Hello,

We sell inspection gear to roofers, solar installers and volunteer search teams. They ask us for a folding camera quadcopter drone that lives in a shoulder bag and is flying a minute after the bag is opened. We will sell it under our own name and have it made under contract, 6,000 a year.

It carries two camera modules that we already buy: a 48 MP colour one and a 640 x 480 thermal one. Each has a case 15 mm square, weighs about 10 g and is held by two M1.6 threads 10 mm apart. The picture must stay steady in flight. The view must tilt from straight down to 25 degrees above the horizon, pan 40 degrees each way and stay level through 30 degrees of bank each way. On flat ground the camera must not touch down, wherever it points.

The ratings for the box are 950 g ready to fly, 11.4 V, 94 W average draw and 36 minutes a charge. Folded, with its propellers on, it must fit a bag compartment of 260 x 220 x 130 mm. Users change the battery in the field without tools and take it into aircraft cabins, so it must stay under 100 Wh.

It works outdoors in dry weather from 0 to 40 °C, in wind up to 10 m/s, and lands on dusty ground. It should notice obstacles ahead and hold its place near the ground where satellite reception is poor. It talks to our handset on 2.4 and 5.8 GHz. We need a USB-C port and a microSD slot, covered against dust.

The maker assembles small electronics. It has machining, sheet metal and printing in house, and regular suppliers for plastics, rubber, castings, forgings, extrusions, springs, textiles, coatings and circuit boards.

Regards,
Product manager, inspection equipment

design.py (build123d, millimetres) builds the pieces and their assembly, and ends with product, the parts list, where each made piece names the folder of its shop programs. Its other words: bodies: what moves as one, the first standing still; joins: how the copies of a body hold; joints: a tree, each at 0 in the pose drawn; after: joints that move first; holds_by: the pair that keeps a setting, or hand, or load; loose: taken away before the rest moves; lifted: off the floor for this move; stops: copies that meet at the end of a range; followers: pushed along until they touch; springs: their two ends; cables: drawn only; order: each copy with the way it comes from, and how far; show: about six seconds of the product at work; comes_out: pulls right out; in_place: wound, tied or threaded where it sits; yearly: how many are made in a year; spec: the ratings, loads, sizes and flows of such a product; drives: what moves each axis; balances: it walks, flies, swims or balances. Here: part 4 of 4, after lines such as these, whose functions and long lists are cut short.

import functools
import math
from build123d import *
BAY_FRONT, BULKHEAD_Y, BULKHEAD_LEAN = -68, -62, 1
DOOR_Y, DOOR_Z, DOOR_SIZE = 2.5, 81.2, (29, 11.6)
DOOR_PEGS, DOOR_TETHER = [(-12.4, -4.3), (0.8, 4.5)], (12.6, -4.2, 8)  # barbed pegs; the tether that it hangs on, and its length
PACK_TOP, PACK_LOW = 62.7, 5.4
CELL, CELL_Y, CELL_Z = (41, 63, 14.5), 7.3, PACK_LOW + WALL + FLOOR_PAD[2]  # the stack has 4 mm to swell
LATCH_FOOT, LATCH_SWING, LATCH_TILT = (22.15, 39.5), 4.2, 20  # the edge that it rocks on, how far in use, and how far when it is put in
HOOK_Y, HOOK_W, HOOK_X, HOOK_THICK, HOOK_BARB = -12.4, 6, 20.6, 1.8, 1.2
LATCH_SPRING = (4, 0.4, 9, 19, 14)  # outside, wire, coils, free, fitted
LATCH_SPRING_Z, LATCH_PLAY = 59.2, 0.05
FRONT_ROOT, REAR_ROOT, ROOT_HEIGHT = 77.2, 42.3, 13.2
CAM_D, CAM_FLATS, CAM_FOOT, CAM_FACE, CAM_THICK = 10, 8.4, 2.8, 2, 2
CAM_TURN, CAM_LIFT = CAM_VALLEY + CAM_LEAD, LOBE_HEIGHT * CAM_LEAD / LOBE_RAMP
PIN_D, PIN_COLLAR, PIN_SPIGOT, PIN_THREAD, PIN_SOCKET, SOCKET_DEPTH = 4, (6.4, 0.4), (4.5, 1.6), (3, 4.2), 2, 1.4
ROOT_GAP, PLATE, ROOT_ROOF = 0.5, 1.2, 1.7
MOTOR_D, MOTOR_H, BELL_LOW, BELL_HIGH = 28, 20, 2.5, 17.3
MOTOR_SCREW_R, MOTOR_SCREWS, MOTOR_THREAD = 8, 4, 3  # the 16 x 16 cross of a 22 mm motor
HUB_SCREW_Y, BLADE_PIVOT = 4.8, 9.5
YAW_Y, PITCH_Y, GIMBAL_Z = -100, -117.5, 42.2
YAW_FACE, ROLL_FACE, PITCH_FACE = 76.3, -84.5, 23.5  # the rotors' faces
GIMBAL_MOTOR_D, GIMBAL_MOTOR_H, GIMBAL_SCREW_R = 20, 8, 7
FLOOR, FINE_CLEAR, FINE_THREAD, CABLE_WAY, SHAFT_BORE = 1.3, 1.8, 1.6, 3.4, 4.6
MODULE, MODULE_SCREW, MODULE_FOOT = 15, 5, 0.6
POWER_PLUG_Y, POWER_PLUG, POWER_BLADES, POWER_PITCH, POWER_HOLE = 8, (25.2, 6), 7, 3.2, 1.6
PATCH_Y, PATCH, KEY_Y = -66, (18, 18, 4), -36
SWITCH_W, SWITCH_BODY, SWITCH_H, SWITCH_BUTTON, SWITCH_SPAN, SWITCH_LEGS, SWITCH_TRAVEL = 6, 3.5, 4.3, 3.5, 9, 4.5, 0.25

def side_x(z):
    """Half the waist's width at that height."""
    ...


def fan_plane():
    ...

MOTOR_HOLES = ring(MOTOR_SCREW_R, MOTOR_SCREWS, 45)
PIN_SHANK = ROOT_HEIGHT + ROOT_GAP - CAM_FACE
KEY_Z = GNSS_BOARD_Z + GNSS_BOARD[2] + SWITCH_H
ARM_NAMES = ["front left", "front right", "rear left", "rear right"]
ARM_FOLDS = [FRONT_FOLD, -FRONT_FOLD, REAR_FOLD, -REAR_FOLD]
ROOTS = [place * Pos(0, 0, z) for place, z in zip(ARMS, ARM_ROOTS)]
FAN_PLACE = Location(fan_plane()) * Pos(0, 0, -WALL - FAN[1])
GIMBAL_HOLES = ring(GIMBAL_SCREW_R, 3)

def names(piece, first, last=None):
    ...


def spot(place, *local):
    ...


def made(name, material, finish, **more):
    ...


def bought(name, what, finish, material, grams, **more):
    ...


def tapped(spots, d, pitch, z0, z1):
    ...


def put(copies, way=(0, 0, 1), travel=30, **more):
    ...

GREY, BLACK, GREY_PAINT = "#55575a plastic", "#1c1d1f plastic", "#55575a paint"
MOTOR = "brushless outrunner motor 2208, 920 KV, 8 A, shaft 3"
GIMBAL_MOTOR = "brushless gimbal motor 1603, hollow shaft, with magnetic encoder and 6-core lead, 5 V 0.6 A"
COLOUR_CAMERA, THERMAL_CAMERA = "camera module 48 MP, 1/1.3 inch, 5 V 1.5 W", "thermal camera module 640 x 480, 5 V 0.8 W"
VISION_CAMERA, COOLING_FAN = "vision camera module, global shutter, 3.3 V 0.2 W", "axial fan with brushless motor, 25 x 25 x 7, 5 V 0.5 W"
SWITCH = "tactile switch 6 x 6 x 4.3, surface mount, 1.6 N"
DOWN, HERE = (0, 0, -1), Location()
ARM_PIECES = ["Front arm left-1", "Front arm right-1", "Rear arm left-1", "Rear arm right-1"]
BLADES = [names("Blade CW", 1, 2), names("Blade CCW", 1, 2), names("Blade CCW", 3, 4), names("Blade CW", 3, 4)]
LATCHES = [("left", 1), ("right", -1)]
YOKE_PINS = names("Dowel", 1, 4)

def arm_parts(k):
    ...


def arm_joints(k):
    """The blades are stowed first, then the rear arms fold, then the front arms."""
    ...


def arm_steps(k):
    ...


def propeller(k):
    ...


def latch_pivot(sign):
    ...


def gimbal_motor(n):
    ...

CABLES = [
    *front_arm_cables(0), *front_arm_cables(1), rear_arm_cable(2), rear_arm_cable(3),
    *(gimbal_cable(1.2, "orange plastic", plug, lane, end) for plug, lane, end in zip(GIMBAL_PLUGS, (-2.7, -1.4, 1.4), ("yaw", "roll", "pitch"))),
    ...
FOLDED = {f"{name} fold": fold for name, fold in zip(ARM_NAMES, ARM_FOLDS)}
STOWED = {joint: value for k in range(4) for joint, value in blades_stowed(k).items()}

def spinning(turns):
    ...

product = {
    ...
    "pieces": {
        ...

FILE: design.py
        **made("Hinge pin", "stainless steel 304", "stainless steel", threads=[{"male": True, "d": PIN_THREAD[0], "pitch": 0.5, "from": [0, 0, -PIN_SHANK], "to": [0, 0, -PIN_SHANK - PIN_THREAD[1]]}]),
        **made("Blade pin", "stainless steel 304", "stainless steel", set=True), **made("Hinge bridge", "stainless steel 304", "stainless steel"),
        **made("Nose bracket", "aluminium 5052-H32", "aluminium"), **made("Gimbal plate", "aluminium 5052-H32", "black anodised"),
        **bought("Motor base", MOTOR, "#9a9da1 anodised", "aluminium 7075", 4.5, threads=tapped(MOTOR_HOLES, MOTOR_THREAD, 0.5, 0, 3.5)),
        **bought("Motor stator", MOTOR, "copper", "copper on silicon steel", 18),
        **bought("Motor bearing", MOTOR, "steel", "bearing steel", 0.8),
        **bought("Motor bell", MOTOR, "#6a6d71 anodised", "aluminium and steel", 18, threads=tapped([(0, HUB_SCREW_Y), (0, -HUB_SCREW_Y)], 2, 0.4, MOTOR_H, MOTOR_H - 3.2)),
        **bought("Gimbal stator", GIMBAL_MOTOR, "black anodised", "copper on silicon steel", 5.5, threads=tapped(GIMBAL_HOLES, FINE_THREAD, 0.35, 0, 2.2)),
        **bought("Gimbal rotor", GIMBAL_MOTOR, "black anodised", "aluminium and steel", 4.5, threads=tapped(GIMBAL_HOLES, FINE_THREAD, 0.35, GIMBAL_MOTOR_H, 5.7)),
        "Bearing inner ring": {"bought": "BEARING 683"}, "Bearing outer ring": {"bought": "BEARING 683"}, "Stop pin": {"bought": "ISO2338 2x8"}, "Dowel": {"bought": "ISO2338 2x6"},
        **bought("Cable bush", "PTFE sleeve 4.6 x 4, cut to length", "white plastic", "PTFE", 0.09),
        **bought("Cable tie", "nylon cable tie, 2.5 wide, cut flush", BLACK, "pa66", 0.12), **bought("Bundle tie", "nylon cable tie, 2.5 wide, 100 long, cut flush", BLACK, "pa66", 0.13),
        **bought("Damper", "gimbal damper ball 8 x 5.5, 40 Shore A", "black rubber", "silicone", 0.3),
        **bought("Colour camera", COLOUR_CAMERA, "black anodised", "aluminium", 10, threads=tapped([(0, MODULE_SCREW), (0, -MODULE_SCREW)], FINE_THREAD, 0.35, 0, 4)),
        **bought("Thermal camera", THERMAL_CAMERA, "black anodised", "aluminium", 10, threads=tapped([(0, MODULE_SCREW), (0, -MODULE_SCREW)], FINE_THREAD, 0.35, 0, 4)),
        **bought("Colour lens", COLOUR_CAMERA, "#8e2a86 plastic", "glass", 0.5), **bought("Thermal lens", THERMAL_CAMERA, "#6d3566 plastic", "germanium", 0.5),
        **bought("Vision camera", VISION_CAMERA, "#a9acb0 plastic", "plastic", 0.8), **bought("Vision lens", VISION_CAMERA, "#5e1f2c plastic", "glass", 0.05),
        **bought("Down sensor", "optical flow and infrared range sensor module, 3.3 V 0.2 W", BLACK, "plastic", 1.5),
        **bought("Fan frame", COOLING_FAN, BLACK, "pbt, glass-filled", 3), **bought("Fan rotor", COOLING_FAN, BLACK, "pbt, glass-filled", 2),
        **bought("Cell", "lithium polymer pouch cell, 3.8 V, 5.5 Ah, 8 C", "aluminium", "foil pouch", 95),
        **bought("Power plug", "blade battery connector, 7 way, 20 A a blade, plug", BLACK, "nylon and brass", 2.5),
        **bought("Power socket", "blade battery connector, 7 way, 20 A a blade, socket", BLACK, "nylon and brass", 2.5),
        **bought("Video module", "video processor and 2.4/5.8 GHz radio module, 5 V 4 W", "nickel", "laminate under a steel can", 4),
        **bought("USB socket", "USB-C socket, 16 contacts, surface mount", "nickel", "steel and nylon", 0.6),
        **bought("Card socket", "microSD card socket, push-push, surface mount", "nickel", "steel and nylon", 0.8),
        **bought("Thermal pad", "thermal gap pad 18 x 18 x 2, 3 W/mK", "#7fa6c9 plastic", "silicone", 1.4),
        **bought("Patch antenna", "ceramic GNSS patch antenna 18 x 18 x 4", "#d8c29a plastic", "ceramic", 5.5),
        **bought("Leg antenna", "printed dipole antenna 2.4/5.8 GHz, 52 x 5", "green", "FR4", 0.6),
        **bought("Switch body", SWITCH, BLACK, "pa6", 0.25), **bought("Switch button", SWITCH, "grey plastic", "pom", 0.025),
        # the machine screws and the hinge pins carry a locking patch
        **{name: {"bought": size, "finish": "blackened steel"} for name, size in (("Board screw", "TAPPING 2x6"), ("Long screw", "TAPPING 2x12"), ("Motor screw", "ISO7045 M3x5"),
                                                                                 ("Hub screw", "ISO7045 M2x5"), ("Gimbal screw", "ISO7045 M1.6x3"), ("Fork screw", "ISO7045 M1.6x5"))},
        **bought("Shell screw", "countersunk thread-forming screw 1.7 x 6, cross recess", "blackened steel", "steel", 0.12, threads=[{"male": True, "d": 1.7, "pitch": -0.64, "from": [0, 0, -0.9], "to": [0, 0, -6]}]),
    },
    "bodies": {
        "frame": ["Middle frame-1"],  # with the gimbal's plate, which floats on its dampers, and the power key, which flexes
        **{f"{name} arm": arm_parts(k) for k, name in enumerate(ARM_NAMES)},
        **{f"{name} cam": [f"Sliding cam-{k + 1}"] for k, name in enumerate(ARM_NAMES)},
        **{f"{name} rotor": [f"Motor bell-{k + 1}", f"Propeller hub-{k + 1}", f"Hub cap-{k + 1}", *names("Blade pin", 2 * k + 1, 2 * k + 2), *names("Hub screw", 2 * k + 1, 2 * k + 2)] for k, name in enumerate(ARM_NAMES)},
        **{f"{name} blade {j + 1}": [BLADES[k][j]] for k, name in enumerate(ARM_NAMES) for j in (0, 1)},
        "yaw arm": ["Yaw arm-1", "Gimbal rotor-1", "Cable bush-1", "Gimbal stator-2", *names("Motor cap", 1, 2), *names("Gimbal screw", 4, 6), *names("Gimbal screw", 10, 12)],
        "roll yoke": ["Roll yoke-1", "Gimbal rotor-2", "Cable bush-2", "Gimbal stator-3", *names("Pitch arm", 1, 2), *names("Side cover", 1, 2), "Pitch axle-1", "Stop pin-1", "Bearing inner ring-1", *YOKE_PINS,
                      *names("Gimbal screw", 7, 9), *names("Gimbal screw", 13, 18), *names("Fork screw", 4, 7)],
        "camera": ["Camera shell-1", "Camera face-1", "Camera board-1", "Colour camera-1", "Thermal camera-1", "Colour lens-1", "Thermal lens-1", "Gimbal rotor-3", "Cable bush-3", "Bearing outer ring-1", *names("Fork screw", 1, 3), *names("Fork screw", 8, 11)],
        "battery": ["Battery case-1", "Battery lid-1", *names("Cell", 1, 3), "Cell shield-1", "Floor pad-1", *names("Side pad", 1, 3), "Swell pad-1", *names("Seat pad", 1, 2),
                    "Battery board-1", "Power socket-1", "Latch spring-1"],
        **{f"{side} latch": [f"Latch {side}-1"] for side, _ in LATCHES},
        "port door": ["Port door-1"],
        "fan": ["Fan rotor-1"],
        "power button": ["Switch button-1"],
    },
    "joins": [
        ["Battery lid-1", "Battery case-1", "weld"], ["Floor pad-1", "Battery case-1", "glue"], ["Cell-1", "Floor pad-1", "glue"], ["Cell-2", "Cell-1", "glue"], ["Cell-3", "Cell-2", "glue"], ["Cell shield-1", "Cell-3", "glue"],
        ["Swell pad-1", "Cell shield-1", "glue"], *([pad, "Cell-2", "glue"] for pad in names("Side pad", 1, 3)), *([pad, "Battery lid-1", "glue"] for pad in names("Seat pad", 1, 2)),
        ["Power socket-1", "Battery board-1", "solder"], ["Power plug-1", "Motor board-1", "solder"], ["Video module-1", "Main board-1", "solder"], ["USB socket-1", "Main board-1", "solder"], ["Card socket-1", "Main board-1", "solder"], ["Patch antenna-1", "Satellite board-1", "solder"],
        ["Switch body-1", "Satellite board-1", "solder"], ["Thermal pad-1", "Video module-1", "glue"], ["Down sensor-1", "Tail cover-1", "glue"], ["Camera face-1", "Camera shell-1", "glue"],
        ["Bearing outer ring-1", "Camera shell-1", "glue"], ["Stop pin-1", "Pitch axle-1", "press"], ["Fan frame-1", "Middle frame-1", "glue"],
        *([f"Cable bush-{n}", f"Gimbal rotor-{n}", "press"] for n in (1, 2, 3)), *([pin, "Roll yoke-1", "press"] for pin in YOKE_PINS),
        *([f"Vision camera-{n}", "Nose bracket-1", "glue"] for n in (1, 2)), *([f"Side cover-{n}", f"Pitch arm-{n}", "glue"] for n in (1, 2)), *([f"Motor cap-{n}", "Yaw arm-1", "glue"] for n in (1, 2)),
        *([f"Damper-{n}", plate, "snap"] for n in range(1, 5) for plate in ("Nose bracket-1", "Gimbal plate-1")),
        *([f"{a}-{n}", f"{b}-{n}", how] for n in (1, 2) for a, b, how in (("Front foot", "Front leg", "press"), ("Lamp lens", "Front leg", "weld"), ("Lamp board", "Lamp lens", "glue"),
                                                                        ("Leg antenna", "Front leg", "glue"), ("Foot pad", "Rear leg", "glue"))),
        *([f"Blade pin-{n + 1}", f"Propeller hub-{n // 2 + 1}", "stake"] for n in range(8)),
        *([f"Fixed cam-{k + 1}", "Middle frame-1" if k < 2 else "Tail cover-1", "press"] for k in range(4)), ["Top cover-1", "Middle frame-1", "snap"],
    ],
    "joints": [
        *(joint for k in range(4) for joint in arm_joints(k)),
        {"name": "gimbal yaw", "type": "hinge", "on": "frame", "moves": "yaw arm", "at": [0, YAW_Y, YAW_FACE], "axis": [0, 0, 1], "range": [-45, 45]},
        {"name": "gimbal roll", "type": "hinge", "on": "yaw arm", "moves": "roll yoke", "at": [0, ROLL_FACE, GIMBAL_Z], "axis": [0, 1, 0], "range": [-35, 35]},
        {"name": "gimbal pitch", "type": "hinge", "on": "roll yoke", "moves": "camera", "at": [0, PITCH_Y, GIMBAL_Z], "axis": [-1, 0, 0], "range": [-90, 30]},
        {"name": "battery", "type": "slide", "on": "frame", "moves": "battery", "at": [0, POWER_PLUG_Y, PACK_TOP], "axis": [0, 0, -1], "range": [0, 60], "comes_out": True, "lifted": True,
         "after": {f"{side} latch": LATCH_SWING for side, _ in LATCHES}, "holds_by": ["Latch left-1", "Middle frame-1"]},  # the right latch holds as much
        *({"name": f"{side} latch", "type": "hinge", "on": "battery", "moves": f"{side} latch", **latch_pivot(sign), "range": [0, LATCH_SWING]} for side, sign in LATCHES),
        {"name": "port door", "type": "slide", "on": "frame", "moves": "port door", "at": [round(side_x(DOOR_Z), 2), DOOR_Y, DOOR_Z], "axis": [1, 0, 0], "range": [0, DOOR_TETHER[2]], "loose": True,
         "holds_by": ["Port door-1", "Middle frame-1"]},  # it is peeled off its pegs, drawn out and turned down on its tether
        {"name": "fan", "type": "hinge", "on": "frame", "moves": "fan", "at": spot(FAN_PLACE, 0, 0, 0), "axis": list(fan_plane().z_dir)},
        {"name": "power button", "type": "slide", "on": "frame", "moves": "power button", "at": [0, KEY_Y, KEY_Z], "axis": [0, 0, -1], "range": [0, SWITCH_TRAVEL]},
    ],
    "stops": [
        *({"joint": f"{name} fold", "at": at, "between": [ARM_PIECES[k], "Middle frame-1" if k < 2 else "Tail cover-1"]} for k, name in enumerate(ARM_NAMES) for at in (0, ARM_FOLDS[k])),
        *({"joint": f"{side} latch", "at": at, "between": [f"Latch {side}-1", other]} for side, _ in LATCHES for at, other in ((0, "Battery case-1"), (LATCH_SWING, "Battery lid-1"))),
    ],
    "followers": [{"joint": f"{name} detent", "between": [f"Sliding cam-{k + 1}", f"Fixed cam-{k + 1}"], "toward": -1} for k, name in enumerate(ARM_NAMES)],
    "springs": [
        *({"copy": f"Hinge spring-{k + 1}", "from": [f"{name} arm", spot(ROOTS[k], 0, 0, ROOT_HEIGHT - ROOT_ROOF)], "to": [f"{name} cam", spot(ROOTS[k], 0, 0, CAM_FACE + CAM_LIFT + CAM_THICK)]} for k, name in enumerate(ARM_NAMES)),
        {"copy": "Latch spring-1", "from": ["left latch", [LATCH_SPRING[4] / 2, HOOK_Y, LATCH_SPRING_Z]], "to": ["right latch", [-LATCH_SPRING[4] / 2, HOOK_Y, LATCH_SPRING_Z]]},
    ],
    "drives": [
        *({"joint": f"{name} rotor", "by": [f"Motor stator-{k + 1}", f"Motor bell-{k + 1}"], "rated": 0.05, "peak": 0.08, "speed": 48000} for k, name in enumerate(ARM_NAMES)),
        *({"joint": f"gimbal {axis}", "by": gimbal_motor(n + 1), "rated": 0.01, "peak": 0.015, "speed": 100} for n, axis in enumerate(("yaw", "roll", "pitch"))),
        {"joint": "fan", "by": ["Fan frame-1", "Fan rotor-1"], "rated": 0.0002, "peak": 0.0004, "speed": 60000},
    ],
    "cables": CABLES,
    "order": [
        *(step for k in range(4) for step in arm_steps(k)),
        *(propeller(k) for k in range(4)),
        {"group": "gimbal mount", "steps": [{"put": ["Gimbal plate-1"]}, put(names("Damper", 1, 4), travel=12), put("Nose bracket-1", travel=15)]},
        {"group": "tail", "steps": [{"put": ["Tail cover-1"]}, put("Down sensor-1", travel=40), put("@rear left arm"), put("@rear right arm"), put("Hinge seat-1", travel=15)]},
        {"group": "motor board", "steps": [{"put": ["Motor board-1"]}, put("Power plug-1", DOWN, 10)]},
        {"group": "main board", "steps": [{"put": ["Main board-1"]}, put("Video module-1", travel=10), put("USB socket-1", travel=10), put("Card socket-1", travel=10), put("Thermal pad-1", travel=10)]},
        {"group": "camera", "steps": [{"put": ["Camera shell-1"]}, put(gimbal_motor(3), (1, 0, 0), 10), put("Cable bush-3", (1, 0, 0), 15), put(names("Fork screw", 1, 3), (-1, 0, 0), 50),
                                      put(["Bearing inner ring-1", "Bearing outer ring-1"], (-1, 0, 0), 10), put("Camera board-1", (0, -1, 0), 35),
                                      put(["Colour camera-1", "Colour lens-1"], (0, -1, 0), 35), put(["Thermal camera-1", "Thermal lens-1"], (0, -1, 0), 35),
                                      put(names("Fork screw", 8, 11), (0, 1, 0), 10), put("Camera face-1", (0, -1, 0), 10)]},
        {"group": "axle", "steps": [{"put": ["Pitch axle-1"]}, put("Stop pin-1", (1, 0, 0), 8)]},
        {"group": "idle cheek", "steps": [{"put": ["Pitch arm-2"]}, put("@axle", (1, 0, 0), 15), put(names("Gimbal screw", 16, 18), (-1, 0, 0), 10)]},
        {"group": "yoke", "steps": [{"put": ["Roll yoke-1"]}, put(YOKE_PINS[::2], (1, 0, 0), 8), put(YOKE_PINS[1::2], (-1, 0, 0), 8)]},
        # the camera's bundle is threaded first; the motors' leads follow with bare crimped contacts, and get their housings afterwards
        {"group": "gimbal", "steps": [{"put": ["Yaw arm-1"]}, put(gimbal_motor(1), travel=12), put("Cable bush-1", travel=12), put(names("Gimbal screw", 10, 12), DOWN, 10),
                                      put(gimbal_motor(2), (0, -1, 0), 12), put("Cable bush-2", (0, -1, 0), 12), put(names("Gimbal screw", 4, 6), (0, 1, 0), 10),
                                      put("@yoke", (0, -1, 0), 12), put(names("Gimbal screw", 13, 15), (0, -1, 0), 15),
                                      put("Pitch arm-1", (1, 0, 0), 15), put(names("Fork screw", 4, 5), (1, 0, 0), 10),
                                      put("@camera", (-1, 0, 0), 12), put(names("Gimbal screw", 7, 9), (1, 0, 0), 10), put("@idle cheek", (-1, 0, 0), 15), put(names("Fork screw", 6, 7), (-1, 0, 0), 10),
                                      put("Side cover-1", (1, 0, 0), 8), put("Side cover-2", (-1, 0, 0), 8), put("Motor cap-1", DOWN, 8), put("Motor cap-2", (0, 1, 0), 8)]},
        {"group": "satellite board", "steps": [{"put": ["Satellite board-1"]}, put("Patch antenna-1", travel=10), put(["Switch body-1", "Switch button-1"], travel=10)]},
        {"group": "top cover", "steps": [{"put": ["Top cover-1"]}, put("Power key-1", DOWN, 15), put("@satellite board", DOWN, 15), put(names("Board screw", 5, 8), DOWN, 15)]},
        {"group": "aircraft", "steps": [
            {"put": ["Middle frame-1"]},
            put(["Fan frame-1", "Fan rotor-1"], spot(Rot(BULKHEAD_LEAN, 0, 0), 0, 0, 1), 60),
            put("Nose panel-1", DOWN, 15), put(names("Shell screw", 21, 24), DOWN, 15),
            put("@gimbal mount"), put(names("Board screw", 9, 12), travel=15),
            *(put([f"Vision camera-{n}", f"Vision lens-{n}"], (0, -1, 0), 15) for n in (1, 2)),
            put("@front left arm"), put("@front right arm"), put("Hinge bridge-1", travel=10), put(names("Board screw", 13, 16), travel=15),
            put("@tail", DOWN, 20), put(names("Long screw", 1, 4), DOWN, 40),
            put("@motor board", travel=45), put(names("Board screw", 1, 4)), {"put": names("Cable tie", 1, 4), "in_place": "tied"},
            {"put": ["@main board"], "path": [[-1.4, 0, 0], [0, 0, 30]]},
            put("@gimbal", DOWN, 20), put(names("Gimbal screw", 1, 3), travel=20),
            put("Heat sink-1"), put(names("Long screw", 5, 8)),
            put("@top cover"), put(names("Board screw", 17, 20), DOWN, 24),
            put("Chin cover-1", DOWN, 12), put(names("Shell screw", 25, 26), DOWN, 12), put("Port door-1", (1, 0, 0), 10),
            *(step for k, name in enumerate(ARM_NAMES) for step in (put(f"@{name} propeller", travel=15), put(names("Hub screw", 2 * k + 1, 2 * k + 2), travel=15)))]},
        {"group": "battery board", "steps": [{"put": ["Battery board-1"]}, put("Power socket-1", travel=10)]},
        {"put": ["Battery case-1"]}, put("Floor pad-1", travel=70),
        *(put(f"Latch {side}-1", turn={**latch_pivot(sign), "angle": LATCH_TILT}) for side, sign in LATCHES),
        *({"put": [f"Cell-{n}"], "path": [[0, 0, (3 - n) * CELL[2] + 0.5], [0, -100, 0]]} for n in (1, 2, 3)), {"put": ["Cell shield-1"], "path": [[0, 0, 1], [0, -100, 0]]},
        put(names("Side pad", 1, 3), travel=60), put("Swell pad-1", travel=20), put("@battery board", travel=15),  # the tabs are soldered from above, before the lid goes on
        put("Latch spring-1", travel=15), put("Battery lid-1", travel=40), put(names("Seat pad", 1, 2), travel=10),
        put("@aircraft", travel=70),  # the hooks' ramps rock both latches in on the way
    ],
    "show": [
        {"move": {**spinning(4), "fan": 1440, "gimbal yaw": 35, "gimbal pitch": 25}, "seconds": 1, "steady": True},
        {"move": {**spinning(8), "fan": 2880, "gimbal yaw": -35, "gimbal roll": 25, "gimbal pitch": -40}, "seconds": 1, "steady": True},
        {"move": {**spinning(12), "fan": 4320, "gimbal yaw": 0, "gimbal roll": -20, "gimbal pitch": -90}, "seconds": 1, "steady": True},
        {"move": {**spinning(14), "fan": 5040, "gimbal roll": 0, "gimbal pitch": 0}, "seconds": 0.8},
        {"move": {joint: value + spinning(14).get(joint, 0) for joint, value in STOWED.items()}, "seconds": 0.6},
        {"move": dict(list(FOLDED.items())[2:]), "seconds": 0.9},
        {"move": dict(list(FOLDED.items())[:2]), "seconds": 0.9},
    ],
    "spec": {"grams": 950, "volts": 11.4, "watts": 94, "run_hours": 0.6},
}
